**Kick-off: unmanned sailing boat for sea monitoring**

Our marine research group needs to watch wide stretches of coastal water for days at a time, without a crew or fuel. We want a small sailing boat that trims its sails, steers itself and carries our instruments. The university workshop will build two a year. At that number there is no hard production tooling, and our largest printer takes pieces up to 350 mm.

**What it carries.** 3 kg of instruments in a sealed case of 140 x 160 x 90 mm, with four M4 holes at 100 x 184 mm. The case needs 12 V and 6 W, and talks RS-485 through an M12 lead. The boat must also measure wind speed and direction clear of its sails. Our dockside equipment is 12.8 V nominal.

**Handling.** The hull must fit our van, so no more than 2.0 m overall. Two people carry the boat, so no more than 45 kg with instruments. It draws no more than 0.7 m, for our slipway. Battery and instruments are changed on the quay with the mast standing. Anyone alongside must be able to stop all powered movement, by hand.

**Loads and duty.**
- Trimming the sails: 10 N m about the mast, and from one end of the range to the other within 10 s.
- Steering: 3 N m at the rudder.
- The rig's upward pull on the windward side of the hull: 250 N.
- 12 hours of darkness with the instruments running.

**Survival.** It works in salt spray and full sun, and nobody is there to help. It has to come upright after a capsize, whichever way it ends up, and stay afloat if the hull floods. A blow on the rig from a quay or another boat must not break the drive.

**Design reasoning**

Two loads shape this boat: the torque that trims the sails, which sets motor and battery, and the moment that brings the boat back up, which sets keel and hull. I start with the rig.

**Keeping the trimming torque small**

In 2 m of length I can carry about 1 m² of sail. As a single mainsail on an ordinary boom, its area would pull far behind the mast. I look at three rigs. Two sails with sheets and winches need lines that run over the deck, and they chafe. A turning wing mast needs a large bearing and a sealed hole in the deck. The third is a balanced rig: one rigid boom line turns on the mast, with a jib ahead and a main behind. The main is 0.54 m² with its centre 250 mm aft of the mast, the jib 0.46 m² with its centre about 230 mm ahead. The jib cancels about three quarters of the main's torque. With a force coefficient of 1, the main alone would reach 10 N m at about 11 m/s. I take the balanced rig.

The mast is 25 x 2 mm tube of 6061-T6 and stands still. Unstayed, 100 N of jib luff tension, leaning at 24 degrees, would pull its head forward with 41 N and bend it 41 x 1604³ / (3 x 69,000 x 9,630) = 85 mm, so the luff would go slack. Three 1.5 mm wires hold it. What I give up is range: the shrouds stand 62 degrees off the centre line, so the controller turns the boom no further than 58, and past 51 the mainsail lies on the lee shroud.

The booms are carbon tube, 16 x 10 mm. For 100 N at the clew, 674 mm out from the boom crank, the aft one bends 31 mm. The crank's 14 x 22 mm leg then sees about 97 MPa, and the mast at the rig head up to the same, so both yield near 240 N, before the tube breaks.

**The sail drive**

A 12 V worm gear motor gives 3.5 N m at 8 rpm. Directly on the rig that is too weak, so a 12-tooth pinion drives a 36-tooth wheel: 10.5 N m before mesh losses, at 16 degrees a second. The worm locks itself, so the trim costs no current to hold. A knock on the boom would then go straight into teeth and worm, so the wheel sits on its hub through a tolerance ring that slips at 18 N m. The angle encoder reads the hub, so it stays right after a slip.

The motor goes in an aluminium box on the deck, with gears and encoder on top of it under a sealed hood. Below deck the motor would be drier, but its shaft would pierce the deck. Now the drive needs only a cable gland and four bolts with sealing washers there. The mast's foot is ground to 24.86 mm and sits in bores of 24.9, which centres gears, encoder and seal together. Gears are hobbed from tempered 42CrMo4 bar, the hood is sintered PA12, and hub, gear base and pinion bridge are turned or milled aluminium.

**Steering**

A large servo stalls at 6.5 N m, and I allow a third of that for continuous work: 2.2 N m, too little on the stock itself. A 30 mm horn on a 45 mm tiller makes it 3.2 N m amidships, where the linkage is weakest. The nearer dead centre lies at about 39 degrees of rudder, so stops catch the tiller at 37. At 2 m/s the blade's 0.038 m² takes about 79 N. That puts 70 MPa in the 11.92 mm stainless stock at the lower bush, and about 90 at the upper pin's hole.

**A boat that comes back up**

Draught gives leverage. The bulb hangs on a 60 x 8 mm stainless spar, with printed fairings round it in two lengths to suit the printer. Lead would make a smaller bulb; cast iron takes the M8 threads directly, and a sand casting needs only a pattern. About 1.2 litres of iron weigh 8.8 kg. With the boat on its side, that is 86 N at 0.54 m along the spar: 46 N m over 640 mm³, or 72 MPa. The spar is bolted into a solid printed box bonded between two bulkheads.

For the hull, a hand-laid laminate would be lighter but takes long labour for each boat. I form 3 mm ABS sheet over a plug. The topsides flare 3 to 7 degrees, so the shell comes off. The stem leans aft as it rises and would lock on the plug, so the bow is a separate ASA print. Frames, deck and transom are plywood, routed or laser cut.

Two shut rooms in the bow hold about 15 litres, and a 5.6 litre foam block sits in each quarter. Each block is keyed into two frames, so its lift doesn't hang on glued foam.

**Dry inside, open on the quay**

The deck is in two parts with a seam 213 mm aft of the mast. With the boom swung right out, sixteen screws and two plugs free the aft part, and the mast stays up. Battery and charger lift straight out, and the payload is lifted aft and out once the battery is gone. All 35 deck screws go into inserts in blind holes, and the inserts also stop the 3 mm foam gasket at 2 mm.

Six bought solar strips in series give 13.8 V and 78 W. They charge a 12.8 V, 12 Ah battery. The controller sits in its own sealed case with ten M12 sockets. A latching button on each side deck, ahead of the boom's sweep, opens a relay that feeds both drives. The two are wired in series, so either one is enough.

For the wind, cups and a vane have bearings that salt gets into. I use four ultrasonic transducers at the masthead, in two crossed pairs 100 mm apart. One metre a second of wind shifts the travel time by 0.1 / 343² = 0.85 µs, which a timer can resolve. The cable climbs the port shroud, and no cable crosses a turning joint.

**Order of work**

The bonded hull comes first: frames, keel box, foam, deck frame and rudder tube. Then keel, rudder and servo, the deck with its drive, and the electrics through the hatch. The mast goes down through hub and gear base, followed by hood, booms, sails, stays and anemometer.

**Against the memo**

- Length: met, 1.77 m from stem to tow eye.
- Workshop: met; the longest print, the upper fin, is 305 mm, and hull and bulb need only a plug and a pattern.
- Mass: to be weighed. The design mass is 37 kg, the sum of the pieces, so about 40 with instruments.
- Draught: about 0.61 m by estimate; to be checked afloat.
- Instruments: met; shelf inserts at 100 x 184 mm, 12 V and RS-485 at an M12 socket, and a 0.75 A fuse for the 0.5 A that 6 W draw.
- Dockside equipment: met in voltage; the battery is 12.8 V, and has a capped charge socket on deck.
- Sail trim: met, 10 N m rated, with up to 18 before the ring slips to cover friction, and 116 degrees in 7.3 s.
- Rudder: met for short turns, with 9.7 N m at stall. As a lasting load 3 N m isn't shown: the 3.2 N m at the weakest point rests on my allowance of a third, before friction. The servo's heating has to be measured, and a stronger one fitted if it runs too hot.
- 250 N on the hull's side: about 90 MPa in the 4 mm chainplate where it bends away from the skin. The bonded pad and knees behind it are to be load-tested.
- Night: to be tested. 154 Wh over 12 hours allows 12.8 W. Instruments, receiver and radio take 6.8, which leaves 6 W for everything else.
- Days at sea: not shown. 12.8 W round the clock take 307 Wh a day, about four hours of full sun on all six strips. The real draw, and the yield in the sails' shade, have to be worked out before release.
- Capsize: missed. I estimate 48 N m of righting moment at 90 degrees, and recovery from up to about 150. Fully keel up, the boat rests on its wide flat deck until a wave rolls it some 30 degrees. Before release, a foam float at the masthead, with the anemometer raised clear above it, must make that position unstable, at some cost in windage and righting moment. The float's volume, its load on the mast in a capsize and the anemometer's height above it have still to be worked out; the model has neither the float nor the raised anemometer yet.
- Flooding: about 26 litres of shut rooms and foam; to be tested.
- Quay service: met; at 58 degrees the boom passes nearly 30 mm outside the hatch's nearest corner.
- Hand stop: met, with a button on each side deck. With the starboard one alone, an arm from port would have to pass under the moving boom.
- Salt spray and sun: to be tested; the ABS hull relies on its paint against sunlight.
- Blow on the rig: the ring slips at 18 N m; to be tested.
- Wind clear of the sails: met in position, with the transducers 0.39 m above the sails' heads; accuracy to be calibrated with the float in place.

One more weak spot: the sails can't be reefed. I estimate 17 N m of righting moment at 10 degrees of heel. With the sails' centre 1.25 m above the fin's, about 5 m/s of wind on the beam heels it that far. In more wind the controller has to ease the rig and head up, because at 58 degrees the sails still fill in a beam wind. That stays open: I must work out the strongest wind it can stand this way, and draw a smaller set of sails if that falls short of your waters.

design.py (build123d, millimetres) builds the pieces and their assembly, and ends with product, the parts list, where each made piece names the folder of its shop programs. Its other words: bodies: what moves as one, the first standing still; joins: how the copies of a body hold; joints: a tree, each at 0 in the pose drawn; stops: copies that meet at the end of a range; loops: pins that close a linkage; couples: gears, screws, belts and cables; cables: drawn only; order: each copy with the way it comes from, and how far; show: about six seconds of the product at work; stands: false if it is held, hung or bolted down; yearly: how many are made in a year; spec: the ratings, loads, sizes and flows of such a product; drives: what moves each axis; tools: tool points with their payload; balances: it walks, flies, swims or balances. Part 1 of 5:

FILE: design.py
import functools
import math

from build123d import *

# The bow points to -x, port is -y, the mast stands at x = y = 0 and the bulb's underside is z = 0.

UP, DOWN, AFT, FORE, STARBOARD, PORT = (0, 0, 1), (0, 0, -1), (1, 0, 0), (-1, 0, 0), (0, 1, 0), (0, -1, 0)
ON_BASE, HANGING = (Align.CENTER, Align.CENTER, Align.MIN), (Align.CENTER, Align.CENTER, Align.MAX)
SIDES = MINUS, PLUS = (-1, 1)
LEAD_IN = 0.5
CLEAR = {2: 2.4, 3: 3.4, 4: 4.5, 5: 5.5, 8: 8.5}  # clearance holes
GLUE_GAP = 0.1
PRINT_PLAY = 0.4  # between a printed seat and what slides into it
GASKET_T, GASKET_GAP = 3, 2  # closed-cell EPDM foam, drawn as cut; its stops leave it two thirds of its thickness
GASKET_STOP, SMALL_SPACER = (4.2, 6, GASKET_GAP), (3.2, 5, 2)  # bore, outside, height

# ---------------------------------------------------------------- hull
DECK_Z, DECK_T = 820, 6
SHEER_Z = DECK_Z - DECK_T - GASKET_GAP
SKIN = 3
STEM_X, BOW_X, STERN_X = -908, -705, 830  # the bow is a shell of its own
# x, half beam at the sheer, flare of the topsides, height and radius of the bilge, height and radius of the keel line
HULL_LINES = [
    (BOW_X, 80, 3, 624, 30, 528, 24),
    (-400, 183, 3, 630, 36, 520, 100),
    (-90, 254, 3.5, 633, 42, 520, 190),
    (220, 288, 4, 637, 50, 527, 260),
    (530, 297, 5, 644, 60, 545, 320),
    (STERN_X, 285, 7, 656, 68, 572, 360),
]
BOW_LINES = [(STEM_X, 11, 1, 618, 6, 598, 5), (-860, 27, 2, 620, 14, 561, 9), (-785, 53, 2.7, 622, 24, 536, 16), HULL_LINES[0]]
STEM_RAKE = [(STEM_X, 612), (-904, 680), (-894, 755)]
BOW_SPIGOT, BOW_WALL, BOW_RIM, BOW_ROOM_X, BOW_SEAM = 20, 4, 6, -875, 0.3
FENDER_FOOT, FENDER_RAKE, FENDER_H, FENDER_DEEP, FENDER_R = (-878, 0, 738), 24, 100, 42, 8
FENDER_WIDTHS = [(42, 64), (62, 100)]  # front and back, at the foot and at the top
STEM_EYE_X = -6
RAIL_D, RAIL_OUT, RAIL_Z, RAIL_FRONT_X, RAIL_NOSE_D = 42, 3, 803, -842, 28
CAP_LEG, CAP_W, CAP_H, CAP_CORNER = 80, 26, 20, (835, 308)
STRIP_W, STRIP_LIP, STRIP_DROP = 20, 2, 10
TOW_EYE_Z = 790
TAPE_X, TAPE_W, TAPE_T = 495, 50, 0.5  # one band round the hull here, one over the transom's joint
STEM_TAPE_LAP, STEM_TAPE_Z = 14, 620  # a third runs down the stem from the fender, and laps onto both sides

# ---------------------------------------------------------------- frames
FRAME_T, FRAME_W, FRAME_AFT_W, MAST_BEAM, HATCH_BEAM, PACKER_L = 12, 38, 48, (-16, 14), (190, 236), 120
FRAME_Z = SHEER_Z - FRAME_T
PLY, THICK_PLY = 6, 9
BOW_BULKHEAD_X, KEEL_BULKHEAD_X, MAST_BULKHEAD_X, AFT_BULKHEAD_X = BOW_X + BOW_SPIGOT, (-470, -256), -3, 540
BOW_BEAM_X, BOW_BEAM_W = KEEL_BULKHEAD_X[0] + PLY / 2, 30  # this beam and its strip of gasket shut the second room in the bow up to the deck
WINDOW_RIM, WINDOW_POST, WINDOW_Z, WINDOW_R, LIMBER_R, KEEL_LIMBER_Y = 40, 60, (625, 765), 20, 12, 30
SHELF_Z, SHELF_W, SHELF_TAB, SHELF_WING, PAYLOAD_X = 600, 220, 100, (140, 60), 115
SHELF_WINDOWS = [(60, 76, 160), (170, 76, 160), (292, 60, 120), (445, 130, 84)]  # middle, length, width
STEERING_Z, STEERING_W, STEERING_TAB = 656, 110, 30
TAB_PLAY, SLOT_R = 0.5, 1.6  # a slot runs on past its tab by the radius that the router leaves
CLEAT_W = 22  # it widens the transom's bond to the skin
FLOAT, FLOAT_AT = (250, 150, 150), (155, 622)  # a block in each quarter; with the two shut rooms in the bow they float the flooded boat
FLOAT_X = AFT_BULKHEAD_X + PLY
FLOAT_FRAME_X, FLOAT_RIM, FLOAT_GROOVE, FLOAT_ARM = (626, 726), 11, 5, 26  # two frames are pushed over each block and sit in grooves cut round it
WOOD_INSERT_D, WOOD_INSERT_L, WOOD_PILOT, BLIND_PILOT = 8, 8, 6.5, (8.3, 10.25)  # the pilot's depth at its shoulder and at its point
DECK_INSERT_L = WOOD_INSERT_L + GASKET_GAP  # it stands proud of the frame as the gasket's stop

# ---------------------------------------------------------------- deck
DECK_FRONT_X, DECK_AFT_X, DECK_INSET, GASKET_W = -702, 808, 16, 22
HATCH_X, HATCH_SEAM = sum(HATCH_BEAM) / 2, 1  # the deck's aft part lifts off with the mast standing; its seam lies between the solar strips
DECK_SCREW_INSET, BOW_SCREW_X, DECK_SCREW_X, DECK_SCREWS_A_SIDE, DECK_SCREW_Y = 26, -668, (-595, HATCH_X - 11), 7, (-175, 0, 175)
HATCH_SCREW_X, HATCH_SCREWS_A_SIDE, HATCH_SCREW_Y = (HATCH_X + 11, 797), 5, (-130, 0, 130)
CELL, CELL_PITCH, CELL_CORNER, CELL_T, PANEL_CELLS, PANEL_T = 123, 127, 9, 0.5, 4, 1.5
PANEL_L, PANEL_W = PANEL_CELLS * CELL_PITCH, CELL_PITCH
AFT_PANEL_X, AFT_PANELS, SIDE_PANEL_AT, PANEL_LEAD, LEAD_HOLE = 295, 4, (-44, 94), 190, 8
DOME_X, DOME_R, DOME_T, DOME_FLANGE_R, DOME_SCREW_R = -382, 58, 2, 73, 66
GNSS_D, GNSS_H, GNSS_AT, RADIO_AT, RADIO, AERIAL = 62, 22, (DOME_X, -8), (DOME_X + 12, 36), (50, 28, 10), (7, 34)
JUNCTION_BOX = (24, 18, 9)  # under each strip, with its bypass diode; minus leaves its -X end, plus its +X end
DECK_STRING, HATCH_STRING = (0, 1), (3, 5, 4, 2)  # the strips in series, from minus to plus
BREAKER, BREAKER_AT, BREAKER_BOOT = (19, 42, 45), (95, 194), (17, 4, 24)  # the boot's spanner, nut and height
STOP_AT, STOP_COLLAR, STOP_KNOB, STOP_BODY = (48, 190), (22, 7), (30, 13), (15, 28)  # one each side, ahead of the boom's sweep
CHARGE_AT, CHARGE_CAP = (140, 196), (16, 16)
BOW_VENT_AT, VENT = (-585, 56), (17, 8)  # one each side of the foredeck; their spanner and height
HOLD_VENT_AT = (-50, 185)  # for the hull abaft the shut rooms
PLUG_D, PLUG_L, PLUG_AT, PLUG_ANGLE = 22, 120, (320, -100), 75
CLIP_W, CLIP_T, CLIP_MOUTH = 12, 1.5, 19

# ---------------------------------------------------------------- keel
FIN_ROOT = (-445, 305, 24, 519)  # leading edge, chord, thickness, height
FIN_TIP = (-205, 200, 18, 72)
FOIL_TAIL = 2
SPAR_W, SPAR_T, SPAR_SWEEP, SPAR_X, SPAR_PLAY = 60, 8, 25, -338, PRINT_PLAY
SPAR_HEAD, SPAR_BOLTS, FIN_SPLIT = 170, (55, 135), -260  # along the spar from the fin's root
SPAR_WINDOW, SPAR_WINDOW_AT = (70, 20), (-270, -355, -440)  # in its lower half, where it is bent least
TRUNK_W, TRUNK_T, TRUNK_WEB, TRUNK_TOP = 92, 28, 6, 700
BULB_X, BULB_R, BULB_NOSE, BULB_TAIL, BULB_TIP_R = -115, 40, 160, 260, 6
BULB_SLOT, BULB_BOLT_Z, BULB_BOLT_PITCH, BULB_SEAT, BULB_CBORE, BULB_CHAMFER, BULB_THREAD = 32, 54, 32, 22, 14, 0.5, (26, 30)
SWEEP = math.radians(SPAR_SWEEP)
SPAR_FOOT_Z = FIN_TIP[3] - BULB_SLOT
KEEL_SLOT = (82, SPAR_T + 1)

# ---------------------------------------------------------------- steering
RUDDER_X = 720
RUDDER_RANGE = 37  # to the tiller's stops; the controller steers to 35
BLADE_ROOT, BLADE_TIP = (-42, 150, 20, 555), (-20, 115, 14, 265)  # leading edge from the stock, chord, thickness, height
STOCK_D, STOCK_BAR, STOCK_Z, BLADE_PIN_Z, BLADE_PIN = 11.92, 12, (410, 682), (440, 520), (3, 16)
TUBE_D, TUBE_FLANGE_D, TUBE_Z = 28, 34, (556, 671)
SEAL_D, SEAL_W, SEAL_SEAT = 22, 7, 8.5  # shaft seal 12 x 22 x 7
STOCK_BUSH, BUSH_PRESS = (12, 14, 12, 20, 1), 0.08  # bore, seat, length, flange, flange thickness; its oversize in the seat
TILLER_R, TILLER_HUB, TILLER_T, TILLER_TIP, TILLER_BOLT_HOLE = 45, 20, 10, 12, 3.1
HELM_STOP_R, HELM_STOP_FOOT, HELM_STOP_H, HELM_STOP_Y = 48, 3, 24, 7
TILLER_Z = TUBE_Z[1] + STOCK_BUSH[4]
SERVO_X, HORN_R, HORN_HUB, HORN_W, HORN_T = 614, 30, 16, 10, 5
SERVO_Y = TILLER_R - HORN_R
SERVO_L, SERVO_W, SERVO_EARS, SERVO_EAR_T, SERVO_HOLES, SERVO_UP, SERVO_DOWN, SERVO_AXIS = 66, 30, 83, 4, (75, 17.8), 15, 41, 16.5  # large servo
SERVO_COLLAR, SPLINE_D, SPLINE_H, SERVO_NOTCH, SERVO_LEAD_DROP = (18, 2), 8, 6, (12, 9), 30  # its lead passes the shelf in the notch
SERVO_MID = SERVO_AXIS - SERVO_L / 2
NUT_PLATE, NUT_PLATE_EDGE = (12, 30, 4), 4  # bonded under the shelf, so that the servo is changed from above with one key
BALL_D, BALL_W, ROD_END_EYE, ROD_END_L, ROD_END_THREAD, ROD_END_NECK, ROD_END_HEX = 9.52, 7, (14, 5.25), 24, 12, 7.8, (8, 4)  # rod end M4
BALL_SPACER = (4.2, 7, 2)
BALL_Z = TILLER_Z + TILLER_T + BALL_SPACER[2]
PUSHROD_L = 75

# ---------------------------------------------------------------- sail drive
BOX_X, BOX_W, BOX_H, BOX_WALL, BOX_R = (-144, 30), 50, 90, 3, 3
BOX_TOP = DECK_Z + BOX_H
END_T, END_PLUG, END_RAIL, BOX_BOLT_Y, FORE_BOLT_X = 2, 12, 12, 12, -122
BOX_GLAND_AT, BOX_GLAND_HOLE = (-97, 861), 12.2
DECK_GLAND_X, FLOOR_HOLE = -56, 30
MAST_D, MAST_WALL, MAST_Z, MAST_BOLT_Z, MAST_PLAY = 25, 2, (DECK_Z + BOX_WALL, 2598), 848, 0.3
STEP_L, STEP_H = 34, 36
MAST_SEAT, MAST_SEAT_PLAY, MAST_BUSH_PLAY = 24.9, 0.04, 0.08  # the mast's foot is ground true for step, gear base and hub, which keeps gears, encoder and seal centred
MAST_FOOT_D = MAST_SEAT - MAST_SEAT_PLAY
SAIL_RANGE, RIG_ANGLE = 58, 8  # the shrouds stand at 62 degrees; past 51 the mainsail lies on the lee one
MODULE, WHEEL_TEETH, PINION_TEETH, SHIFT, BACKLASH = 1.5, 36, 12, 0.3, 0.15  # the pinion's teeth are shifted out, the wheel's in
PINION_X = -MODULE * (WHEEL_TEETH + PINION_TEETH) / 2
HOOD_X, HOOD_R, HOOD_TOP_R, HOOD_H, HOOD_SHOULDER, HOOD_WALL, HOOD_RIBS, HOOD_RIB_H = -9, 42, 32, 66, 42, 2.8, 16, 2
HOOD_RIM_H, HOOD_EAR_Y, HOOD_EAR_W = 5, 49, 12
HOOD_RING, HOOD_RING_SEAT = (78, 2.5), (1.9, 3.3)  # O-ring, and the width and height of its rebate
HUB_SEAL, HUB_SEAL_FLOOR = (50, 7), 2  # shaft seal 38 x 50 x 7
BASE_R, BASE_T, BASE_FLANGE, PINION_HOLE = HOOD_R + HOOD_RIB_H, 7, 2.5, 17
BASE_TOP = BOX_TOP + BASE_T
DOWEL, DOWEL_FIT, DOWEL_HOLE, BASE_DOWELS = (3, 8), 3.02, 5, [(14, 16), (-14, -16)]  # the pin, its reamed hole, and the depth of a blind one
SENSOR_LEAD_AT, SENSOR_LEAD_W, SENSOR_CHANNEL = (-14, 16), 5.5, (18, 5.5)  # the lead passes under the wheel in a channel of this length and depth
LEAD_GROMMET = (3.4, 6, 4.5)  # through box and gear base: bore, free outside, length
MAST_BUSH = (MAST_FOOT_D + MAST_BUSH_PLAY, 28, 21.5, 35, 1.5)  # bore, seat, length, flange, flange thickness
MAST_RING = (24.5, 1.8)  # O-ring under the upper bush
HUB_Z, HUB_L, HUB_D, HUB_BORE, HUB_SEAT = BASE_TOP + MAST_BUSH[4], 117.5, 38, 26, 22.5
HUB_FOOT, HUB_SHOULDER, WHEEL_FACE, WHEEL_BOSS = (36, 18), (44, 37.5), (4, 24), 42
SLIP_RING, SLIP_RING_Z, SLIP_TORQUE = (35.9, 38.04, 12), 5, 18  # between hub and wheel: it slips at so many N m, a tenth under the gear motor's peak, so a blow on the boom spares teeth and worm
SPIGOT_D, SPIGOT_PLAY, DOG_HOLE = 36, 0.06, 5.3
KEY_W, KEY_L, KEY_SEAT, KEYWAY = 4, 25, 2.5, 1.8  # parallel key DIN 6885 A
MOTOR_Z = BOX_TOP - BOX_WALL
PINION_Z, PINION_HUB, PINION_L, PINION_BORE, PINION_PLAY, PINION_CHIP_ROOM = BOX_TOP + 0.5, (15, 11.5), 32.5, 12, 0.02, (6, 20)
PINION_MOUTH = (4.5, 2.7)  # the radius and depth of the drill's point that leads the shaft in
PINION_SCREW, PINION_SCREW_Z = (4, 4), 8.7  # the bore's flat carries the torque; this set screw takes up its play
JOURNAL_D, JOURNAL_L, JOURNAL_BUSH = 9.9, 10, (10, 12, 10, 18, 1)
BRIDGE_L, BRIDGE_W, BRIDGE_HUB, BRIDGE_H, BRIDGE_SPAN, BRIDGE_SCREW_Y, BRIDGE_DOWEL_Y = 49, 9, 17, 39, (24, 27.5), 15.5, 21
MOTOR_BOX, MOTOR_END, MOTOR_CAN, MOTOR_HOLES, MOTOR_BOSS = (58, 40, 33), 18, (31.5, 52), (48, 30), 13  # worm gear motor 58 x 40
MOTOR_SHAFT, MOTOR_OUT, MOTOR_FLAT = 8, 15, (7, 12)
MOTOR_MID, MOTOR_PILOT = MOTOR_END - MOTOR_BOX[0] / 2, MOTOR_BOSS + 0.03
MAGNET = (HUB_D + GLUE_GAP, 48, 5)  # the encoder's ring sits on the hub, so it reads the rig itself, also after a slip
SENSOR, SENSOR_HOLES, SENSOR_GAP = (16, 22, 5), 17, 0.6
THRUST_WASHER = (26, 44, 1.5)  # it takes the sails' lift from the rig head to the collar
COLLAR_D, COLLAR_H, COLLAR_BORE = 40, 14, MAST_D + MAST_PLAY
HEAD_TOP = HUB_Z + HUB_L + MAST_BUSH[4]
COLLAR_Z = HEAD_TOP + THRUST_WASHER[2] + 0.2
MAST_FOOT_TOP = HEAD_TOP + 1

# ---------------------------------------------------------------- rig
HEAD_D, HEAD_FLATS, HEAD_H, HEAD_AFT, TONGUE_L, ARM_W, TONGUE_T, TONGUE_STEP_X, HEAD_FILLET = 48, 47, 32, 32, 98, 22, 20, -29, 8
HEAD_Z = HEAD_TOP - HEAD_H
SPIGOT_Z = HEAD_Z - HUB_Z
KEY_Z = (SPIGOT_Z + HUB_L) / 2
CRANK_SCREW_Z, CRANK_SEAT_X, CRANK_CBORE, TONGUE_BOLT_X = (7.5, 24.5), (56, 41), 9.5, (-45, -82)
BOOM_D, BOOM_WALL = 16, 3  # carbon tube, bonded in at its root and drilled through its fittings' holes
SLEEVE_D, SLEEVE_BORE = 22, 16.25
FORE_BOOM_X, FORE_BOOM_Z = (-730, -30), HEAD_Z + HEAD_H - TONGUE_T - SLEEVE_D / 2
AFT_BOOM_X, AFT_BOOM_DROP = (46, 790), 93
AFT_BOOM_Z = HEAD_Z - AFT_BOOM_DROP
CRANK_LEG, CRANK_KNEE, CRANK_FOOT_X, CRANK_FOOT_H, CRANK_R, BOOM_SOCKET, BOOM_BOLT_X = (52, 66), 4, 82, 28, 5.5, 16.1, 64
ROOT_SLEEVE_X, TIP_SLEEVE_L, TIP_SLEEVE_HOLE, CHAFE_X = (-108, -32), 46, 20, (130, 182)
TACK_EYE_X, CLEW_EYE_X, CLEW_EYE_Z = -714, 756, 984
CLEW_FLATS, CLEW_FLAT_L, CLEW_HOLE = 19, 18, 8.1  # seats for the clew eye's nuts
EYES = {5: (8.5, 5, 10), 8: (10.5, 7, 13)}  # eye screws by their thread: the ring's mean radius, its wire, its centre above the thread
EYE_R, EYE_WIRE, EYE_RISE = EYES[5]
RING_Z, RING_D, RING_H, RING_EAR_X, RING_EAR_T, RING_HOLE, RING_PIN = 2516, 34, 10, 25, 4, 5, (4, 35)
RING_FILLET = 4.5  # at the roots of its ears
RING_BUSH = (MAST_D + MAST_PLAY, 28.5, 11.5, RING_D, 1.5)  # bore, seat, length, flange, flange thickness
RING_WASHER = (26, 37, 1)  # shim ring DIN 988
RING_WASHER_Z = RING_Z - RING_BUSH[4] - RING_WASHER[2]
RING_PIN_Z = RING_WASHER_Z - RING_PIN[0] / 2
MAST_BUNG = (22, 20)  # free size; just under the ring's pin, it keeps water out of mast and drive box

# ---------------------------------------------------------------- sails
CLOTH_T, BAND_W, CRINGLE_D, CORD_D, LOOP_R = 0.5, 25, 7.3, 2.5, 5
EYELET_D, EYELET_BARREL, EYELET_RIM, EYELET_T = 7, 7.5, 12, 0.8
LUFF_SLEEVE_R = 14
LUFF_LAP, LUFF_NECK_R, LUFF_NECK_FLAT = 12, 1, 0.6  # the sleeve's two hems lap onto the sail
MAIN_TACK, MAIN_CHORD, MAIN_R, MAIN_LUFF = (LUFF_SLEEVE_R + CLOTH_T, 1090), 680, 1300, 1384
MAIN_FOOT = [(0, 0), (270, -41), (MAIN_CHORD, 0)]
MAIN_LEECH = [(MAIN_CHORD, 0), (421, 622), (28, MAIN_LUFF)]
MAIN_BANDS, MAIN_PATCH_R, MAIN_HEAD_PATCH, MAIN_LUFF_W, HEM_W = (255, 620, 998), 70, 1305, 26, 10
MAIN_CRINGLES = {"tack": (21, 16), "clew": (655, 13), "head": (21, 1362)}
JIB_TACK, JIB_RAKE, JIB_CHORD, JIB_R, JIB_LUFF = (-630, 1157), 24, 568, 1100, 1444
JIB_FOOT = [(55, -36), (367, 80), (JIB_CHORD, 226)]
JIB_HEAD = (22, 1454)
JIB_BANDS, JIB_BAND_ANGLE, JIB_PATCH_R, JIB_HEAD_PATCH, JIB_LUFF_W = (270, 616, 985), 26, (66, 52), 1345, 28
JIB_CRINGLES = {"tack": (20, 6), "clew": (546, 234), "head": (15, 1430)}

# ---------------------------------------------------------------- standing rigging
CHAINPLATE_X, CHAINPLATE_Z, CHAINPLATE_W, CHAINPLATE_T, CHAINPLATE_BEND_R = 160, 748, 25, 4, 5
CHAINPLATE_LEGS, CHAINPLATE_BENDS, CHAINPLATE_BOLT, CHAINPLATE_SLOT = (24, 34, 62), (62, -75), 9, (8, 19, 37)
BACKING, KNEE_H, KNEE_TOE = (72, 60), 140, 16  # a knee each side ties the pad to the deck frame and the turn of the bilge
JAW_GAP, JAW_T, JAW_W, JAW_DEEP, BUCKLE_BODY, BUCKLE_L, BUCKLE_EYE, SHROUD_LEAN = 6, 2.5, 12, 16, (38, 108), 132, (6.5, 2.5), 5
SAIL_JAW_GAP, SAIL_BUCKLE_BODY, SAIL_BUCKLE_L = 7.5, (28, 72), 88  # the short ones at the jib's tack and the main's clew
SHACKLE_L, SHACKLE_EYE = 38, (11, 5.4)  # between stem eye and forestay: from pin to pin; the diameter and thickness of its eyes
JAW_SHIM = (6, 12, 0.5)  # shim ring DIN 988
PLUG_SPIGOT, PLUG_FLANGE, PLUG_PIN, PLUG_BOLT, PLUG_BOLT_HOLE, CENTRE_HOLE = (20.7, 36), 4, (18, 78), 18, 4.1, 3
TANG_T, TANG_REACH, TANG_HUB_D, TANG_W, TANG_HOLE, TANG_ANGLES = 4, 30, 32, 14, 5, (180, -62, 62)
TANG_Z = MAST_Z[1] + PLUG_FLANGE
TANG_COLLAR, TANG_SCREW = (32, 14), (6, 8)  # DIN 705 A 18 and its set screw

# ---------------------------------------------------------------- anemometer
ADAPTER_Z, ADAPTER_H, ADAPTER_RIM, ADAPTER_D, ADAPTER_BOLT_Z, ADAPTER_SEAT, ADAPTER_SCREW_R = 2647, 40, 2, (27, 74), 22, 16, 14
POD_Z, POD_D, POD_H, POD_WALL, POD_PAD, POD_GLAND_Z = ADAPTER_Z + ADAPTER_H, 80, 47, 3, (35, 41), 16
POD_SCREW_R, POD_BOSS_D, POD_LID_T, POD_CABLE_ANGLE = 34, 8, 3, -45  # one lead leaves to each side
WIND_BOARD_D, WIND_BOARD_Z, WIND_POST_R, WIND_POST_ANGLE, WIND_SOCKET_R, BOARD_T, BOARD_PLUG_H = 58, 30, 24, 65, (22, 14), 1.6, 8
CAGE_D, CAGE_WALL, CAGE_R, CAGE_BEND_R, CAGE_H, CAGE_ENDS = 8, 1, 96, 25, 160, (34, 59)
CAGE_Z = POD_Z + POD_GLAND_Z
BRACE_FOOT, BRACE_TOP, BRACE_BOLTS, CAGE_BOLT_HOLE = 30, 93, (38, 50), 3.2
PATH, PIEZO_D, PIEZO_L = 100, 10, 7  # 40 kHz transducers, 100 mm face to face
HOLDER_D, HOLDER_X = 13, (52, 70)
COAX_D, BUNG, DRAIN_D, DRAIN_X = 1.1, (1.1, 7, 8), 2, 66  # the bung's bore, free outside and length
TAPPING_PILOT = {2.2: 1.8, 2.9: 2.3}
GLANDS = {12: (15, 21, 7), 16: (19, 23, 10), 20: (24, 24, 13)}  # spanner, height, bore
GLAND_THREAD, GLAND_NUT_T = 10, 2.8

# ---------------------------------------------------------------- supply and control
BATTERY, BATTERY_X, TERMINAL_AT = (98, 151, 95), 292, (-30, 55)  # 12 Ah block, under the hatch
CHOCK_W, STRAP_W, STRAP_T, STRAP_FOOT, STRAP_BOLT, STRAP_BEND_R = 14, 30, 2, 26, 17, 2
CASE, CASE_X, CASE_WALL, CASE_FLOOR, CASE_R, CASE_LID_T = (120, 170, 56), 445, 4, 3, 7, 8
CASE_EAR, CASE_EAR_AT, CASE_PORT_Z, CASE_PORT_PITCH, PORTS_A_SIDE, POWER_PORTS, SERVO_PORT = (18, 16, 5), (70, 75), 39, 28, (5, 5), (0, 1), 7
PANEL_SOCKET, SOCKET_FLANGE, SOCKET_TAIL, SOCKET_DEEP = 16, (20, 3), (14, 9), 8  # circular connector M12 with a panel thread M16
LEAD_PLUG = (15, 42)
MAIN_BOARD, MAIN_BOARD_Z, MAIN_BOARD_HOLES, SOCKET_X, SOCKET_PITCH = (80, 120), 10, (35, 55), 32, 16
CHARGER, CHARGER_AT, CHARGER_FOOT, CHARGER_HOLES = (46, 84, 26), (BATTERY_X + 6, -130), 3, 98
HATCH_PLUG, HATCH_PLUG_Y, DECK_PLUG_Y = (30, 16, 8), -120, 0  # XT60 pairs
BILGE_PROBE, BILGE_AT = (12, 30, 20), (-32, 545)
PAYLOAD, PAYLOAD_FOOT, PAYLOAD_HOLES, PAYLOAD_KG = (140, 160, 90), (204, 4), (50, 92), 3  # the survey instruments' case, screwed by its flanges to the shelf's two rails


# ================================================================ helpers
def at(point, axis=UP):
    """The place of a part whose z axis points along axis."""
    return Plane(point, z_dir=axis).location


def steps(first, last, count):
    return [first + (last - first) * k / (count - 1) for k in range(count)]


def polar(radius, angle):
    return radius * math.cos(math.radians(angle)), radius * math.sin(math.radians(angle))


def lines_at(table, x):
    """The hull's lines at x, on the fair curves through the rows of a table."""
    weights = [math.prod((x - other[0]) / (row[0] - other[0]) for other in table if other is not row) for row in table]
    return [sum(w * row[k] for w, row in zip(weights, table)) for k in range(1, 7)]


def topside(x, z=SHEER_Z, inset=0.0, table=HULL_LINES):
    """The half breadth of the topsides at x and z, inset from the skin's outside."""
    beam, flare = lines_at(table, x)[:2]
    taper = lines_at(table, x + 0.5)[0] - lines_at(table, x - 0.5)[0]
    lean = math.radians(flare)
    return beam + (z - SHEER_Z) * math.tan(lean) - inset * math.hypot(1, taper) / math.cos(lean)


def station(x, inset=0.0, top=SHEER_Z, table=HULL_LINES):
    """The hull's section at x in (y, z): straight topsides, a round bilge, a straight floor and a round keel line."""
    _, flare, bilge_z, bilge_r, keel_z, keel_r = lines_at(table, x)
    lean = math.radians(flare)
    bilge, keel = Vector(topside(x, bilge_z, 0, table) - bilge_r / math.cos(lean), bilge_z), Vector(0, keel_z + keel_r)
    floor = math.atan2(bilge.Y - keel.Y, bilge.X) - math.acos((keel_r - bilge_r) / (bilge - keel).length)
    wall = (topside(x, top, 0, table) - topside(x, top, inset, table)) * math.cos(lean)
    on = lambda centre, radius, angle: centre + Vector(math.cos(angle), math.sin(angle)) * (radius - wall)
    side = [Vector(topside(x, top, inset, table), top), *(on(bilge, bilge_r, a) for a in (-lean, (floor - lean) / 2, floor)), on(keel, keel_r, floor)]
    a, b, c, d, e = side
    A, B, C, D, E = (Vector(-p.X, p.Y) for p in side)
    line, arc = Edge.make_line, Edge.make_three_point_arc
    return Face(Wire([line(a, b), arc(b, c, d), line(d, e), arc(e, on(keel, keel_r, -math.pi / 2), E), line(E, D), arc(D, C, B), line(B, A), line(A, a)]))


def hull_body(first, last, inset=0.0, top=SHEER_Z, table=HULL_LINES, count=12):
    return Solid.make_loft([Plane.YZ.offset(x) * station(x, inset, top, table).outer_wire() for x in steps(first, last, count)])


def deck_plan(first, last, inset, z=SHEER_Z):
    """An outline in plan that follows the sheer."""
    edge = [(x, topside(x, z, inset)) for x in steps(first, last, 14)]
    sides = [Edge.make_spline([Vector(x, side * y) for x, y in edge]) for side in SIDES]
    return Face(Wire([*sides, *(Edge.make_line((x, -y), (x, y)) for x, y in (edge[0], edge[-1]))]))


def along_sheer(ends, count):
    return [(x, side * topside(x, inset=DECK_SCREW_INSET)) for x in steps(*ends, count) for side in SIDES]


def foil(leading_edge, chord, thickness, z):
    """A NACA four-digit section with a blunt trailing edge."""
    shape = lambda s: 5 * (0.2969 * math.sqrt(s) - 0.126 * s - 0.3516 * s**2 + 0.2843 * s**3 - 0.1036 * s**4)
    side = [(leading_edge + chord * s, (thickness - 0.3 * FOIL_TAIL) * shape(s) + FOIL_TAIL / 2 * s) for s in (0.01, 0.04, 0.1, 0.2, 0.35, 0.55, 0.78, 1)]
    points = [Vector(x, -y, z) for x, y in side[::-1]] + [Vector(leading_edge, 0, z)] + [Vector(x, y, z) for x, y in side]
    return Wire([Edge.make_spline(points, parameters=list(range(len(points)))), Edge.make_line(points[-1], points[0])])


def gear_outline(teeth, shift):
    """Involute teeth of 20 degrees, the first on +X."""
    pitch_r = MODULE * teeth / 2
    base_r, tip_r, root_r = pitch_r * math.cos(math.radians(20)), pitch_r + (1 + shift) * MODULE, pitch_r - (1.25 - shift) * MODULE
    thickness = MODULE * (math.pi / 2 + 2 * shift * math.tan(math.radians(20))) - BACKLASH
    involute = lambda r: math.sqrt(max((r / base_r) ** 2 - 1, 0)) - math.acos(min(base_r / r, 1))
    half = lambda r: math.degrees(thickness / (2 * pitch_r) + involute(pitch_r) - involute(r))
    start_r, edges = max(base_r, root_r), []
    for k in range(teeth):
        on = lambda r, side, tooth=k: polar(r, 360 * tooth / teeth + side * half(r))
        edges += [Edge.make_three_point_arc(on(start_r, side), on(0.55 * start_r + 0.45 * tip_r, side), on(tip_r, side)) for side in SIDES]
        edges += [Edge.make_line(on(tip_r, -1), on(tip_r, 1)), Edge.make_line(on(root_r, 1), on(root_r, -1, k + 1))]
        edges += [Edge.make_line(on(root_r, side), on(start_r, side)) for side in SIDES if start_r > root_r]
    return Face(Wire(edges))


def turned(*profile):
    """A solid of revolution about Z from its (radius, z) corners."""
    with BuildPart() as part:
        with BuildSketch(Plane.XZ):
            with BuildLine():
                Polyline(*profile, close=True)
            make_face()
        revolve(axis=Axis.Z)
    return part.part


def swept(corners, radius, section):
    """A section carried along corners in the XZ plane, with bends of one radius."""
    with BuildPart() as part:
        with BuildLine(Plane.XZ) as path:
            FilletPolyline(*corners, radius=radius)
        way = Vector(corners[1][0] - corners[0][0], 0, corners[1][1] - corners[0][1])
        with BuildSketch(Plane((corners[0][0], 0, corners[0][1]), x_dir=STARBOARD, z_dir=way)):
            add(section)
        sweep(path=path.wire())
    return part.part


def ring_section(diameter, wall):
    return Face(Wire.make_circle(diameter / 2), [Wire.make_circle(diameter / 2 - wall)])


def rims(builder, diameter):
    return [edge for edge in builder.edges().filter_by(GeomType.CIRCLE) if edge.is_closed and abs(2 * edge.radius - diameter) < 0.01]


def holes(places, diameter, length, centred=True):
    """Drill bodies along the z axis of each place: through its origin, or down from it."""
    return [place * Solid.make_cylinder(diameter / 2, length, Plane.XY.offset(-length / 2 if centred else -length)) for place in places]


# ================================================================ places that several pieces share
FENDER = Pos(FENDER_FOOT) * Rot(0, FENDER_RAKE, 0)
SPAR = Pos(SPAR_X, 0, FIN_ROOT[3]) * Rot(0, -SPAR_SWEEP, 0)
RIG = Rot(0, 0, RIG_ANGLE)
MAIN = Pos(MAIN_TACK[0], 0, MAIN_TACK[1]) * Rot(90, 0, 0)
JIB = Pos(JIB_TACK[0], 0, JIB_TACK[1]) * Rot(0, JIB_RAKE, 0) * Rot(90, 0, 0)
PINION_TURN = 180 + 180 / PINION_TEETH - RIG_ANGLE * WHEEL_TEETH / PINION_TEETH
DECK_SCREWS = along_sheer(DECK_SCREW_X, DECK_SCREWS_A_SIDE) + [(BOW_SCREW_X, 0), (BOW_BEAM_X, 0)] + [(DECK_SCREW_X[1], y) for y in DECK_SCREW_Y]
HATCH_SCREWS = along_sheer(HATCH_SCREW_X, HATCH_SCREWS_A_SIDE) + [(x, y) for x in HATCH_SCREW_X for y in HATCH_SCREW_Y]
FRAME_INSERTS = DECK_SCREWS + HATCH_SCREWS
PANELS = [Pos(SIDE_PANEL_AT[0], side * SIDE_PANEL_AT[1], DECK_Z) for side in SIDES] + [Pos(AFT_PANEL_X + k * (PANEL_W + 1), 0, DECK_Z) * Rot(0, 0, 90 if k % 2 == 0 else -90) for k in range(AFT_PANELS)]
JUNCTION_BOXES = [panel * Pos(PANEL_LEAD, 0, -DECK_T - JUNCTION_BOX[2]) * Rot(0, 0, 90) for panel in PANELS]
PANEL_LEADS = [tuple(box.position)[:2] for box in JUNCTION_BOXES]
VENTS = [(BOW_VENT_AT[0], side * BOW_VENT_AT[1]) for side in SIDES] + [HOLD_VENT_AT]
STOPS = [(STOP_AT[0], side * STOP_AT[1]) for side in SIDES]
DOME_SCREWS = [(DOME_X + x, y) for x, y in (polar(DOME_SCREW_R, 45 + 90 * k) for k in range(4))]
BOX_BOLTS = [(x, side * BOX_BOLT_Y) for x in (FORE_BOLT_X, BOX_X[1] - END_PLUG / 2) for side in SIDES]
END_SCREWS = [(BOX_X[0] + END_PLUG / 2, side * BOX_BOLT_Y) for side in SIDES]
MOTOR_SCREWS = [(PINION_X + MOTOR_MID + along * MOTOR_HOLES[0] / 2, side * MOTOR_HOLES[1] / 2) for along in SIDES for side in SIDES]
BRIDGE_SCREWS = [(PINION_X, side * BRIDGE_SCREW_Y) for side in SIDES]
BRIDGE_DOWELS = [(PINION_X, side * BRIDGE_DOWEL_Y) for side in SIDES]
HOOD_SCREWS = [(HOOD_X, side * HOOD_EAR_Y) for side in SIDES]
KEY = Plane((KEY_SEAT - (SPIGOT_D - SPIGOT_PLAY) / 2, 0, KEY_Z), x_dir=UP, z_dir=FORE).location
SERVO_SCREWS = [(SERVO_MID + along * SERVO_HOLES[0] / 2, side * SERVO_HOLES[1] / 2) for along in SIDES for side in SIDES]
STRAP_SCREWS = [(BATTERY_X, side * (BATTERY[1] / 2 + STRAP_BOLT)) for side in SIDES]
CASE_EARS = [(along * CASE_EAR_AT[0], side * CASE_EAR_AT[1]) for along in SIDES for side in SIDES]
CASE_CORNERS = [(along * (CASE[0] / 2 - CASE_R), side * (CASE[1] / 2 - CASE_R)) for along in SIDES for side in SIDES]
BOARD_SCREWS = [(along * MAIN_BOARD_HOLES[0], side * MAIN_BOARD_HOLES[1]) for along in SIDES for side in SIDES]
CASE_PORTS = [at((along * CASE[0] / 2, (k - (count - 1) / 2) * CASE_PORT_PITCH, CASE_PORT_Z), (along, 0, 0)) for along, count in zip(SIDES, PORTS_A_SIDE) for k in range(count)]
SOCKETS = [(along * SOCKET_X, (k - (count - 1) / 2) * SOCKET_PITCH) for along, count in zip(SIDES, PORTS_A_SIDE) for k in range(count)]
CHARGER_SCREWS = [(CHARGER_AT[0] + side * CHARGER_HOLES / 2, CHARGER_AT[1]) for side in SIDES]
PAYLOAD_SCREWS = [(PAYLOAD_X + along * PAYLOAD_HOLES[0], side * PAYLOAD_HOLES[1]) for along in SIDES for side in SIDES]
SHELF_INSERTS = STRAP_SCREWS + [(CASE_X + y, x) for x, y in CASE_EARS] + CHARGER_SCREWS + PAYLOAD_SCREWS
QUARTERS = [Rot(0, 0, 90 * k) for k in range(4)]
POD_PORTS = [turn * at((POD_PAD[1], 0, POD_GLAND_Z), AFT) for turn in (*QUARTERS, Rot(0, 0, POD_CABLE_ANGLE), Rot(0, 0, -POD_CABLE_ANGLE))]
POD_SCREWS = [polar(POD_SCREW_R, 45 + 90 * k) for k in range(4)]
ADAPTER_SCREWS = [polar(ADAPTER_SCREW_R, 120 * k) for k in range(3)]
WIND_POSTS = [polar(side * WIND_POST_R, WIND_POST_ANGLE) for side in SIDES]


def spar_x(z):
    return SPAR_X + (FIN_ROOT[3] - z) * math.tan(SWEEP)


BULB_BOLTS = [spar_x(BULB_BOLT_Z) + side * BULB_BOLT_PITCH / 2 for side in SIDES]
BULB_POCKET = (spar_x(FIN_TIP[3] - BULB_SLOT / 2), SPAR_W / math.cos(SWEEP) + BULB_SLOT * math.tan(SWEEP) + SPAR_T + 1, SPAR_T + SPAR_PLAY)  # middle, length, width


def chainplate_place(side):
    """On the topsides: x runs up the skin, z stands out from it."""
    on = lambda x, z: Vector(x, side * topside(x, z), z)
    foot = on(CHAINPLATE_X, CHAINPLATE_Z)
    rise, run = on(CHAINPLATE_X, CHAINPLATE_Z + 1) - foot, on(CHAINPLATE_X + 0.5, CHAINPLATE_Z) - on(CHAINPLATE_X - 0.5, CHAINPLATE_Z)
    return Plane(foot, x_dir=rise, z_dir=rise.cross(run) * side).location


def chainplate_corners():
    corners, angle = [(0, CHAINPLATE_T / 2)], 0
    for leg, bend in zip(CHAINPLATE_LEGS, (0, *CHAINPLATE_BENDS)):
        angle += bend
        corners.append(tuple(a + b for a, b in zip(corners[-1], polar(leg, angle))))
    return corners


CHAINPLATES = [chainplate_place(side) for side in SIDES]
CHAINPLATE_TOP = Pos(chainplate_corners()[2][0], 0, chainplate_corners()[2][1]) * Rot(0, -sum(CHAINPLATE_BENDS), 0)
CHAINPLATE_EYE = CHAINPLATE_TOP * Pos(CHAINPLATE_LEGS[2] - CHAINPLATE_W / 2, 0)
CHAINPLATE_SCREWS = [plate * Pos(CHAINPLATE_BOLT, 0) for plate in CHAINPLATES]


def backing_place(screw):
    """Inside the skin, its sides upright."""
    out = Plane(screw).z_dir
    return Plane(screw.position - out * (SKIN + 2 * GLUE_GAP + THICK_PLY), x_dir=Vector(UP) - out * out.Z, z_dir=out).location


def knee_place(pad, side):
    """Upright against one side of a backing pad, and square to the skin."""
    along = Plane(pad).z_dir.cross(Vector(UP)).normalized()
    out, middle, z = Vector(UP).cross(along), pad.position + along * side * (BACKING[1] + PLY) / 2, FRAME_Z - KNEE_H / 2
    middle += out * abs(out.Y) * (topside(middle.X, z, SKIN + GLUE_GAP) - abs(middle.Y))
    return Plane(Vector(middle.X, middle.Y, z) - along * PLY / 2, x_dir=out, z_dir=along).location


BACKINGS = [backing_place(screw) for screw in CHAINPLATE_SCREWS]
KNEES = [knee_place(pad, side) for pad in BACKINGS for side in SIDES]


# ================================================================ hull
def make_hull():
    with BuildPart() as hull:
        add(hull_body(BOW_X, STERN_X))
        add(hull_body(BOW_X - 10, STERN_X + 10, SKIN, SHEER_Z + 10), mode=Mode.SUBTRACT)
        with BuildSketch(Plane.XY.offset(FIN_ROOT[3] - 10)):
            with Locations((SPAR_X, 0)):
                SlotOverall(*KEEL_SLOT)
            with Locations((RUDDER_X, 0)):
                Circle(TUBE_D / 2 + GLUE_GAP)
        extrude(amount=80, mode=Mode.SUBTRACT)
        add(holes(CHAINPLATE_SCREWS, CLEAR[5], 20), mode=Mode.SUBTRACT)
    return hull.part


def hull_tape(x):
    """From rail to rail round the skin."""
    with BuildPart() as tape:
        add(hull_body(x, x + TAPE_W, -GLUE_GAP - TAPE_T, RAIL_Z - RAIL_D / 2, count=3))
        add(hull_body(x - 10, x + TAPE_W + 10, -GLUE_GAP, count=3), mode=Mode.SUBTRACT)
    return tape.part


def make_quarter_tape():
    return hull_tape(TAPE_X)


def make_stern_tape():
    return hull_tape(STERN_X - TAPE_W)


def ahead_of_stem(shift=0.0):
    """What the reverse stem cuts off the bow's lines, moved aft by shift."""
    with BuildPart() as ahead:
        with BuildSketch(Plane.XZ):
            with BuildLine():
                ThreePointArc(*STEM_RAKE)
                Polyline(STEM_RAKE[-1], (STEM_X - 20, STEM_RAKE[-1][1]), (STEM_X - 20, 500), (STEM_X, 500), STEM_RAKE[0])
            make_face()
        extrude(amount=60, both=True)
    return Pos(shift, 0) * ahead.part


def make_stem_tape():
    outside, inside = (hull_body(STEM_X - 1, BOW_X - BOW_SEAM, -rise, table=BOW_LINES, count=7) - ahead_of_stem(-rise) for rise in (GLUE_GAP + TAPE_T, GLUE_GAP))
    with BuildPart() as tape:
        add(outside & ahead_of_stem(STEM_TAPE_LAP))
        split(bisect_by=Plane.XY.offset(STEM_TAPE_Z))
        add(fender_rebate(), mode=Mode.SUBTRACT)
        add(inside, mode=Mode.SUBTRACT)
    return tape.part


def fender_rebate():
    return FENDER * Solid.make_box(200, 200, 200, Plane((FENDER_DEEP / 2 + GLUE_GAP - 200, -100, -GLUE_GAP)))


def gable(ridge):
    """The room behind a ridge that runs along a place's z axis; its roof prints without supports."""
    return ridge * Solid.extrude(Face(Wire.make_polygon([(0, 0, -300), (400, -330, -300), (400, 330, -300)])), (0, 0, 600))


def make_bow():
    with BuildPart() as bow:
        add(hull_body(STEM_X - 1, BOW_X - BOW_SEAM, table=BOW_LINES, count=7))
        add(ahead_of_stem(), mode=Mode.SUBTRACT)
        add(fender_rebate(), mode=Mode.SUBTRACT)
        add(hull_body(BOW_X - BOW_SEAM, BOW_X + BOW_SPIGOT, SKIN + 2 * GLUE_GAP, count=3))
        add(hull_body(BOW_X - 2 * BOW_RIM, BOW_X + BOW_SPIGOT + 1, BOW_RIM, SHEER_Z - BOW_RIM, BOW_LINES, 3), mode=Mode.SUBTRACT)
        room = hull_body(BOW_ROOM_X - 1, BOW_X - BOW_RIM, BOW_WALL, SHEER_Z - BOW_WALL, BOW_LINES, 6)
        add(room & gable(Pos(BOW_ROOM_X, 0, FENDER_FOOT[2])) & gable(FENDER * Pos(FENDER_DEEP / 2 + BOW_WALL, 0)), mode=Mode.SUBTRACT)
        add(holes([FENDER * Pos(STEM_EYE_X, 0)], 6, 16, centred=False), mode=Mode.SUBTRACT)  # heat-set insert M5
    return bow.part

def make_fender():
    with BuildPart() as fender:
        for z, (front, back) in zip((0, FENDER_H), FENDER_WIDTHS):
            with BuildSketch(Plane.XY.offset(z)) as section:
                Polygon((-FENDER_DEEP / 2, -front / 2), (FENDER_DEEP / 2, -back / 2), (FENDER_DEEP / 2, back / 2), (-FENDER_DEEP / 2, front / 2), align=None)
                fillet(section.vertices(), FENDER_R)
        loft()
        fillet(fender.faces().sort_by(Axis.Z)[-1].edges(), FENDER_R / 2)
        with Locations((STEM_EYE_X, 0, FENDER_H)):
            Hole(3)
    return fender.part


@functools.cache
def make_starboard_rail():
    """A foam rubbing strake, slit to sit on the sheer."""
    with BuildPart() as rail:
        for x in steps(RAIL_FRONT_X, STERN_X, 14):
            beam = topside(x, table=HULL_LINES if x > BOW_X else BOW_LINES)
            with BuildSketch(Plane.YZ.offset(x)):
                with Locations((beam + RAIL_OUT, RAIL_Z)):
                    Circle((RAIL_D if x > RAIL_FRONT_X else RAIL_NOSE_D) / 2)
                with Locations((beam, SHEER_Z)):
                    Rectangle(RAIL_D, RAIL_D, align=(Align.MAX, Align.MAX), mode=Mode.SUBTRACT)
        loft()
        add(fender_rebate(), mode=Mode.SUBTRACT)
        with Locations((CAP_CORNER[0] - CAP_LEG, CAP_CORNER[1], SHEER_Z - 1)):  # the corner cap's seat
            Box(2 * CAP_LEG, 2 * CAP_LEG, CAP_H, align=(Align.MIN, Align.CENTER, Align.MIN), mode=Mode.SUBTRACT)
    return rail.part


def make_port_rail():
    with BuildPart() as rail:
        add(mirror(make_starboard_rail(), Plane.XZ, mode=Mode.PRIVATE))
    return rail.part


def make_corner_cap():
    with BuildPart() as cap:
        with BuildSketch() as plan:
            Polygon((0, 0), (-CAP_LEG, 0), (-CAP_LEG, -CAP_W), (-CAP_W, -CAP_W), (-CAP_W, -CAP_LEG), (0, -CAP_LEG), align=None)
            fillet(plan.vertices(), 6)
        extrude(amount=CAP_H)
        fillet(cap.faces().sort_by(Axis.Z)[-1].edges(), 4)
    return cap.part


def make_transom_strip():
    with BuildPart() as strip:
        with BuildSketch(Plane.XZ) as section:
            Polygon((-STRIP_W, 0), (0, 0), (0, -STRIP_DROP), (STRIP_LIP, -STRIP_DROP), (STRIP_LIP, DECK_Z - SHEER_Z), (-STRIP_W, DECK_Z - SHEER_Z), align=None)
            fillet(section.vertices().group_by(Axis.Y)[-1], 3)
        extrude(amount=CAP_CORNER[1] - CAP_LEG, both=True)
    return strip.part


# ================================================================ frames, each drawn flat in (y, z)
def bulkhead(x, windows=True, slots=(), limbers=()):
    outline = station(x, SKIN + GLUE_GAP, FRAME_Z)
    with BuildPart() as frame:
        with BuildSketch():
            add(outline)
            if windows:
                edge = topside(x, WINDOW_Z[0], WINDOW_RIM)
                with Locations(*[(side * (edge + WINDOW_POST / 2) / 2, sum(WINDOW_Z) / 2) for side in SIDES]):
                    RectangleRounded(edge - WINDOW_POST / 2, WINDOW_Z[1] - WINDOW_Z[0], WINDOW_R, mode=Mode.SUBTRACT)
            for top, width, thickness in slots:
                with Locations((0, top - thickness / 2)):
                    RectangleRounded(width + 2 * SLOT_R, thickness + TAB_PLAY, SLOT_R, mode=Mode.SUBTRACT)
            keel_z, keel_r = lines_at(HULL_LINES, x)[4:]
            for y in limbers:  # they let bilge water run to the probe
                with Locations((y, keel_z + SKIN + keel_r - math.sqrt(keel_r**2 - y**2))):
                    Circle(LIMBER_R, mode=Mode.SUBTRACT)
        extrude(amount=PLY)
    return frame.part


def make_bow_bulkhead():
    return bulkhead(BOW_BULKHEAD_X, windows=False)


def make_fore_keel_bulkhead():
    return bulkhead(KEEL_BULKHEAD_X[0], windows=False)


def make_aft_keel_bulkhead():
    return bulkhead(KEEL_BULKHEAD_X[1], limbers=(-KEEL_LIMBER_Y, KEEL_LIMBER_Y))


def make_mast_bulkhead():
    return bulkhead(MAST_BULKHEAD_X, slots=[(SHELF_Z, SHELF_TAB, THICK_PLY)], limbers=[0])


def make_aft_bulkhead():
    return bulkhead(AFT_BULKHEAD_X + PLY, slots=[(SHELF_Z, SHELF_TAB, THICK_PLY), (STEERING_Z, STEERING_TAB, PLY)], limbers=[0])


def make_transom():
    with BuildPart() as transom:
        with BuildSketch():
            add(station(STERN_X, SKIN + GLUE_GAP, FRAME_Z))
        extrude(amount=PLY)
        with Locations((0, TOW_EYE_Z, PLY)):
            Hole(CLEAR[5] / 2)
    return transom.part


def make_transom_cleat():
    x = STERN_X - PLY
    with BuildPart() as cleat:
        with BuildSketch():
            add(station(x, SKIN + GLUE_GAP, FRAME_Z))
            add(station(x, SKIN + CLEAT_W, SHEER_Z), mode=Mode.SUBTRACT)
        extrude(amount=FRAME_T)
    return cleat.part


def make_shroud_knee():
    """Its origin is the middle of its edge on the skin."""
    half = KNEE_H / 2
    flare = topside(CHAINPLATE_X, FRAME_Z) - topside(CHAINPLATE_X, FRAME_Z - half)
    with BuildPart() as knee:
        with BuildSketch():
            Polygon((flare, half), (flare - FRAME_W, half), (flare - FRAME_W, 0), (-flare - KNEE_TOE, -half), (-flare, -half), align=None)
        extrude(amount=PLY)
    return knee.part


FLOAT_WAIST = (FLOAT[1] - 2 * FLOAT_GROOVE, FLOAT[2] - 2 * FLOAT_GROOVE, FLOAT_GROOVE)


def make_float():
    with BuildPart() as block:
        Box(*FLOAT, align=(Align.MIN, Align.CENTER, Align.MIN))
        with BuildSketch(*[Plane.YZ.offset(x - FLOAT_X) for x in FLOAT_FRAME_X]):
            with Locations((0, FLOAT[2] / 2)):
                Rectangle(*FLOAT[1:])
                RectangleRounded(*FLOAT_WAIST, mode=Mode.SUBTRACT)
        extrude(amount=PLY, mode=Mode.SUBTRACT)
    return block.part


def float_frame(x):
    """A ring round the starboard block: it stands on the hull's bottom, and its arm reaches the topsides under the deck frame."""
    y, low = FLOAT_AT
    with BuildPart() as frame:
        with BuildSketch() as outline:
            inner, outer, top = y - FLOAT[1] / 2 - FLOAT_RIM, y + FLOAT[1] / 2 + FLOAT_RIM, low + FLOAT[2] + FLOAT_RIM
            Polygon((inner, 0), (outer, 0), (outer, top - FLOAT_ARM), (2 * y, top - FLOAT_ARM), (2 * y, SHEER_Z), (outer, SHEER_Z), (outer - FLOAT_ARM, top), (inner, top), align=None)
            fillet(outline.vertices(), 8)
            add(station(x + PLY, SKIN + GLUE_GAP, FRAME_Z), mode=Mode.INTERSECT)
            with Locations((y, low + FLOAT[2] / 2)):
                RectangleRounded(*FLOAT_WAIST, mode=Mode.SUBTRACT)
        extrude(amount=PLY, dir=UP)
    return frame.part


def make_fore_float_frame():
    return float_frame(FLOAT_FRAME_X[0])


def make_aft_float_frame():
    return float_frame(FLOAT_FRAME_X[1])


def make_deck_frame():
    first = BOW_X + BOW_SPIGOT
    with BuildPart() as frame:
        with BuildSketch() as plan:
            add(deck_plan(first, STERN_X, SKIN + GLUE_GAP, FRAME_Z))
            for opening in ((first + FRAME_W, BOW_BEAM_X - BOW_BEAM_W / 2), (BOW_BEAM_X + BOW_BEAM_W / 2, MAST_BEAM[0]), (MAST_BEAM[1], HATCH_BEAM[0]), (HATCH_BEAM[1], STERN_X - FRAME_AFT_W)):
                add(deck_plan(*opening, SKIN + FRAME_W), mode=Mode.SUBTRACT)
            fillet([v for wire in plan.face().inner_wires() for v in wire.vertices()], 15)
        extrude(amount=FRAME_T)
        with Locations(*[(x, y, FRAME_T) for x, y in FRAME_INSERTS]):
            add(turned((0, 0), (WOOD_PILOT / 2, 0), (WOOD_PILOT / 2, -BLIND_PILOT[0]), (0, -BLIND_PILOT[1])), mode=Mode.SUBTRACT)  # blind, so that no screw leads water below
    return frame.part


def make_mast_packer():
    """It fills the gasket's gap under the mast, whose thrust goes on into the beam and the bulkhead."""
    with BuildPart() as packer:
        with BuildSketch():
            RectangleRounded(MAST_BEAM[1] - MAST_BEAM[0], PACKER_L, 3)
        extrude(amount=GASKET_GAP)
    return packer.part


def make_shelf():
    first, last = MAST_BULKHEAD_X + PLY, AFT_BULKHEAD_X
    with BuildPart() as shelf:
        with BuildSketch():
            with Locations(((first + last) / 2, 0)):
                Rectangle(last - first, SHELF_W)
                Rectangle(last - first + 2 * PLY, SHELF_TAB)
            with Locations((CHARGER_AT[0], CHARGER_AT[1] - CHARGER[0] / 2)):
                RectangleRounded(*SHELF_WING, 8, align=(Align.CENTER, Align.MIN))
            for x, length, width in SHELF_WINDOWS:
                with Locations((x, 0)):
                    RectangleRounded(length, width, WINDOW_R, mode=Mode.SUBTRACT)
        extrude(amount=THICK_PLY)
        with Locations(*[(x, y, THICK_PLY) for x, y in SHELF_INSERTS]):
            Hole(WOOD_PILOT / 2)
    return shelf.part


def make_steering_shelf():
    first, last = AFT_BULKHEAD_X + PLY, STERN_X - PLY
    with BuildPart() as shelf:
        with BuildSketch():
            with Locations((first, 0)):
                Rectangle(last - first, STEERING_W, align=(Align.MIN, Align.CENTER))
                Rectangle(2 * PLY, STEERING_TAB)
            with Locations((SERVO_X + SERVO_MID, SERVO_Y)):
                Rectangle(SERVO_L + 0.6, SERVO_W + 0.6, mode=Mode.SUBTRACT)
            with Locations((SERVO_X, SERVO_Y - SERVO_W / 2)):
                RectangleRounded(SERVO_NOTCH[0], 2 * SERVO_NOTCH[1], 3, mode=Mode.SUBTRACT)
            with Locations((RUDDER_X, 0)):
                Circle(TUBE_D / 2 + GLUE_GAP, mode=Mode.SUBTRACT)
        extrude(amount=PLY)
        with Locations(*[(SERVO_X + x, SERVO_Y + y, PLY) for x, y in SERVO_SCREWS]):
            Hole(CLEAR[4] / 2)
    return shelf.part


# ================================================================ deck
def deck_panel(first, last, screws, bores):
    with BuildPart() as panel:
        with BuildSketch() as plan:
            add(deck_plan(first, last, DECK_INSET))
            fillet([v for v in plan.vertices() if abs(v.X - HATCH_X) > HATCH_SEAM], 8)
            for x, y, d in bores:
                with Locations((x, y)):
                    Circle(d / 2, mode=Mode.SUBTRACT)
        extrude(amount=DECK_T)
        with Locations(*[(x, y, DECK_T) for x, y in screws]):
            Hole(CLEAR[4] / 2)
    return panel.part


def make_deck():
    leads = [(x, y, LEAD_HOLE) for x, y in (*PANEL_LEADS[:2], GNSS_AT, RADIO_AT)]
    fittings = [(DECK_GLAND_X, 0, 20.3), *[(x, y, 12.3) for x, y in VENTS], (*BREAKER_AT, 12.3), *[(x, y, 16.3) for x, y in STOPS], (*CHARGE_AT, 16.3)]  # panel threads M20, M12 and M16
    return deck_panel(DECK_FRONT_X, HATCH_X - HATCH_SEAM / 2, DECK_SCREWS + BOX_BOLTS + DOME_SCREWS, leads + fittings)


def make_hatch():
    return deck_panel(HATCH_X + HATCH_SEAM / 2, DECK_AFT_X, HATCH_SCREWS, [(x, y, LEAD_HOLE) for x, y in PANEL_LEADS[2:]])


def make_deck_gasket():
    with BuildPart() as gasket:
        with BuildSketch():
            add(deck_plan(DECK_FRONT_X, DECK_AFT_X, DECK_INSET))
            for opening in ((BOW_SCREW_X + GASKET_W / 2, BOW_BEAM_X - GASKET_W / 2), (BOW_BEAM_X + GASKET_W / 2, HATCH_BEAM[0]), (HATCH_BEAM[1], DECK_AFT_X - GASKET_W)):
                add(deck_plan(*opening, DECK_INSET + GASKET_W), mode=Mode.SUBTRACT)
            with Locations(*FRAME_INSERTS):
                Circle(WOOD_INSERT_D / 2, mode=Mode.SUBTRACT)
        extrude(amount=GASKET_T)
    return gasket.part


def make_solar_panel():
    with BuildPart() as panel:
        with BuildSketch():
            RectangleRounded(PANEL_L, PANEL_W, 3)
        extrude(amount=PANEL_T)
    return panel.part


def make_solar_cell():
    with BuildPart() as cell:
        with BuildSketch() as wafer:
            Rectangle(CELL, CELL)
            chamfer(wafer.vertices(), CELL_CORNER)
        extrude(amount=CELL_T)
    return cell.part


def make_dome():
    with BuildPart() as dome:
        with BuildSketch(Plane.XZ):
            Circle(DOME_R)
            Rectangle(DOME_FLANGE_R, DOME_T, align=(Align.MIN, Align.MIN))
            Circle(DOME_R - DOME_T, mode=Mode.SUBTRACT)
            Rectangle(DOME_FLANGE_R, DOME_FLANGE_R, align=(Align.MIN, Align.MIN), mode=Mode.INTERSECT)
        revolve(axis=Axis.Z)
        with Locations(*[(x - DOME_X, y, DOME_T) for x, y in DOME_SCREWS]):
            Hole(CLEAR[4] / 2)
    return dome.part


def make_dome_gasket():
    with BuildPart() as gasket:
        with BuildSketch():
            Circle(DOME_FLANGE_R)
            Circle(DOME_R - DOME_T, mode=Mode.SUBTRACT)
            with Locations(*[(x - DOME_X, y) for x, y in DOME_SCREWS]):
                Circle(GASKET_STOP[1] / 2, mode=Mode.SUBTRACT)
        extrude(amount=GASKET_T)
    return gasket.part


def make_gnss():
    with BuildPart() as puck:
        Cylinder(GNSS_D / 2, GNSS_H, align=ON_BASE)
        fillet(puck.edges().sort_by(Axis.Z)[-1], GNSS_H / 2)
    return puck.part


def make_radio():
    with BuildPart() as radio:
        Box(*RADIO, align=HANGING)
        fillet(radio.edges().filter_by(Axis.Z), 3)
        Cylinder(AERIAL[0] / 2, AERIAL[1], align=ON_BASE)
        fillet(radio.edges().sort_by(Axis.Z)[-1], 2)
    return radio.part


def small_case(size):
    with BuildPart() as case:
        Box(*size, align=ON_BASE)
        fillet(case.edges().filter_by(Axis.Z), 2)
    return case.part


def make_inline_plug():
    r, half = PLUG_D / 2, PLUG_L / 2
    side = [(r - 1, 1), (r, 2), (r, 16), (r - 2, 18), (r - 2, half - 16), (r - 5, half)]
    return turned((0, -half), *[(a, -z) for a, z in side[::-1]], *side, (0, half))
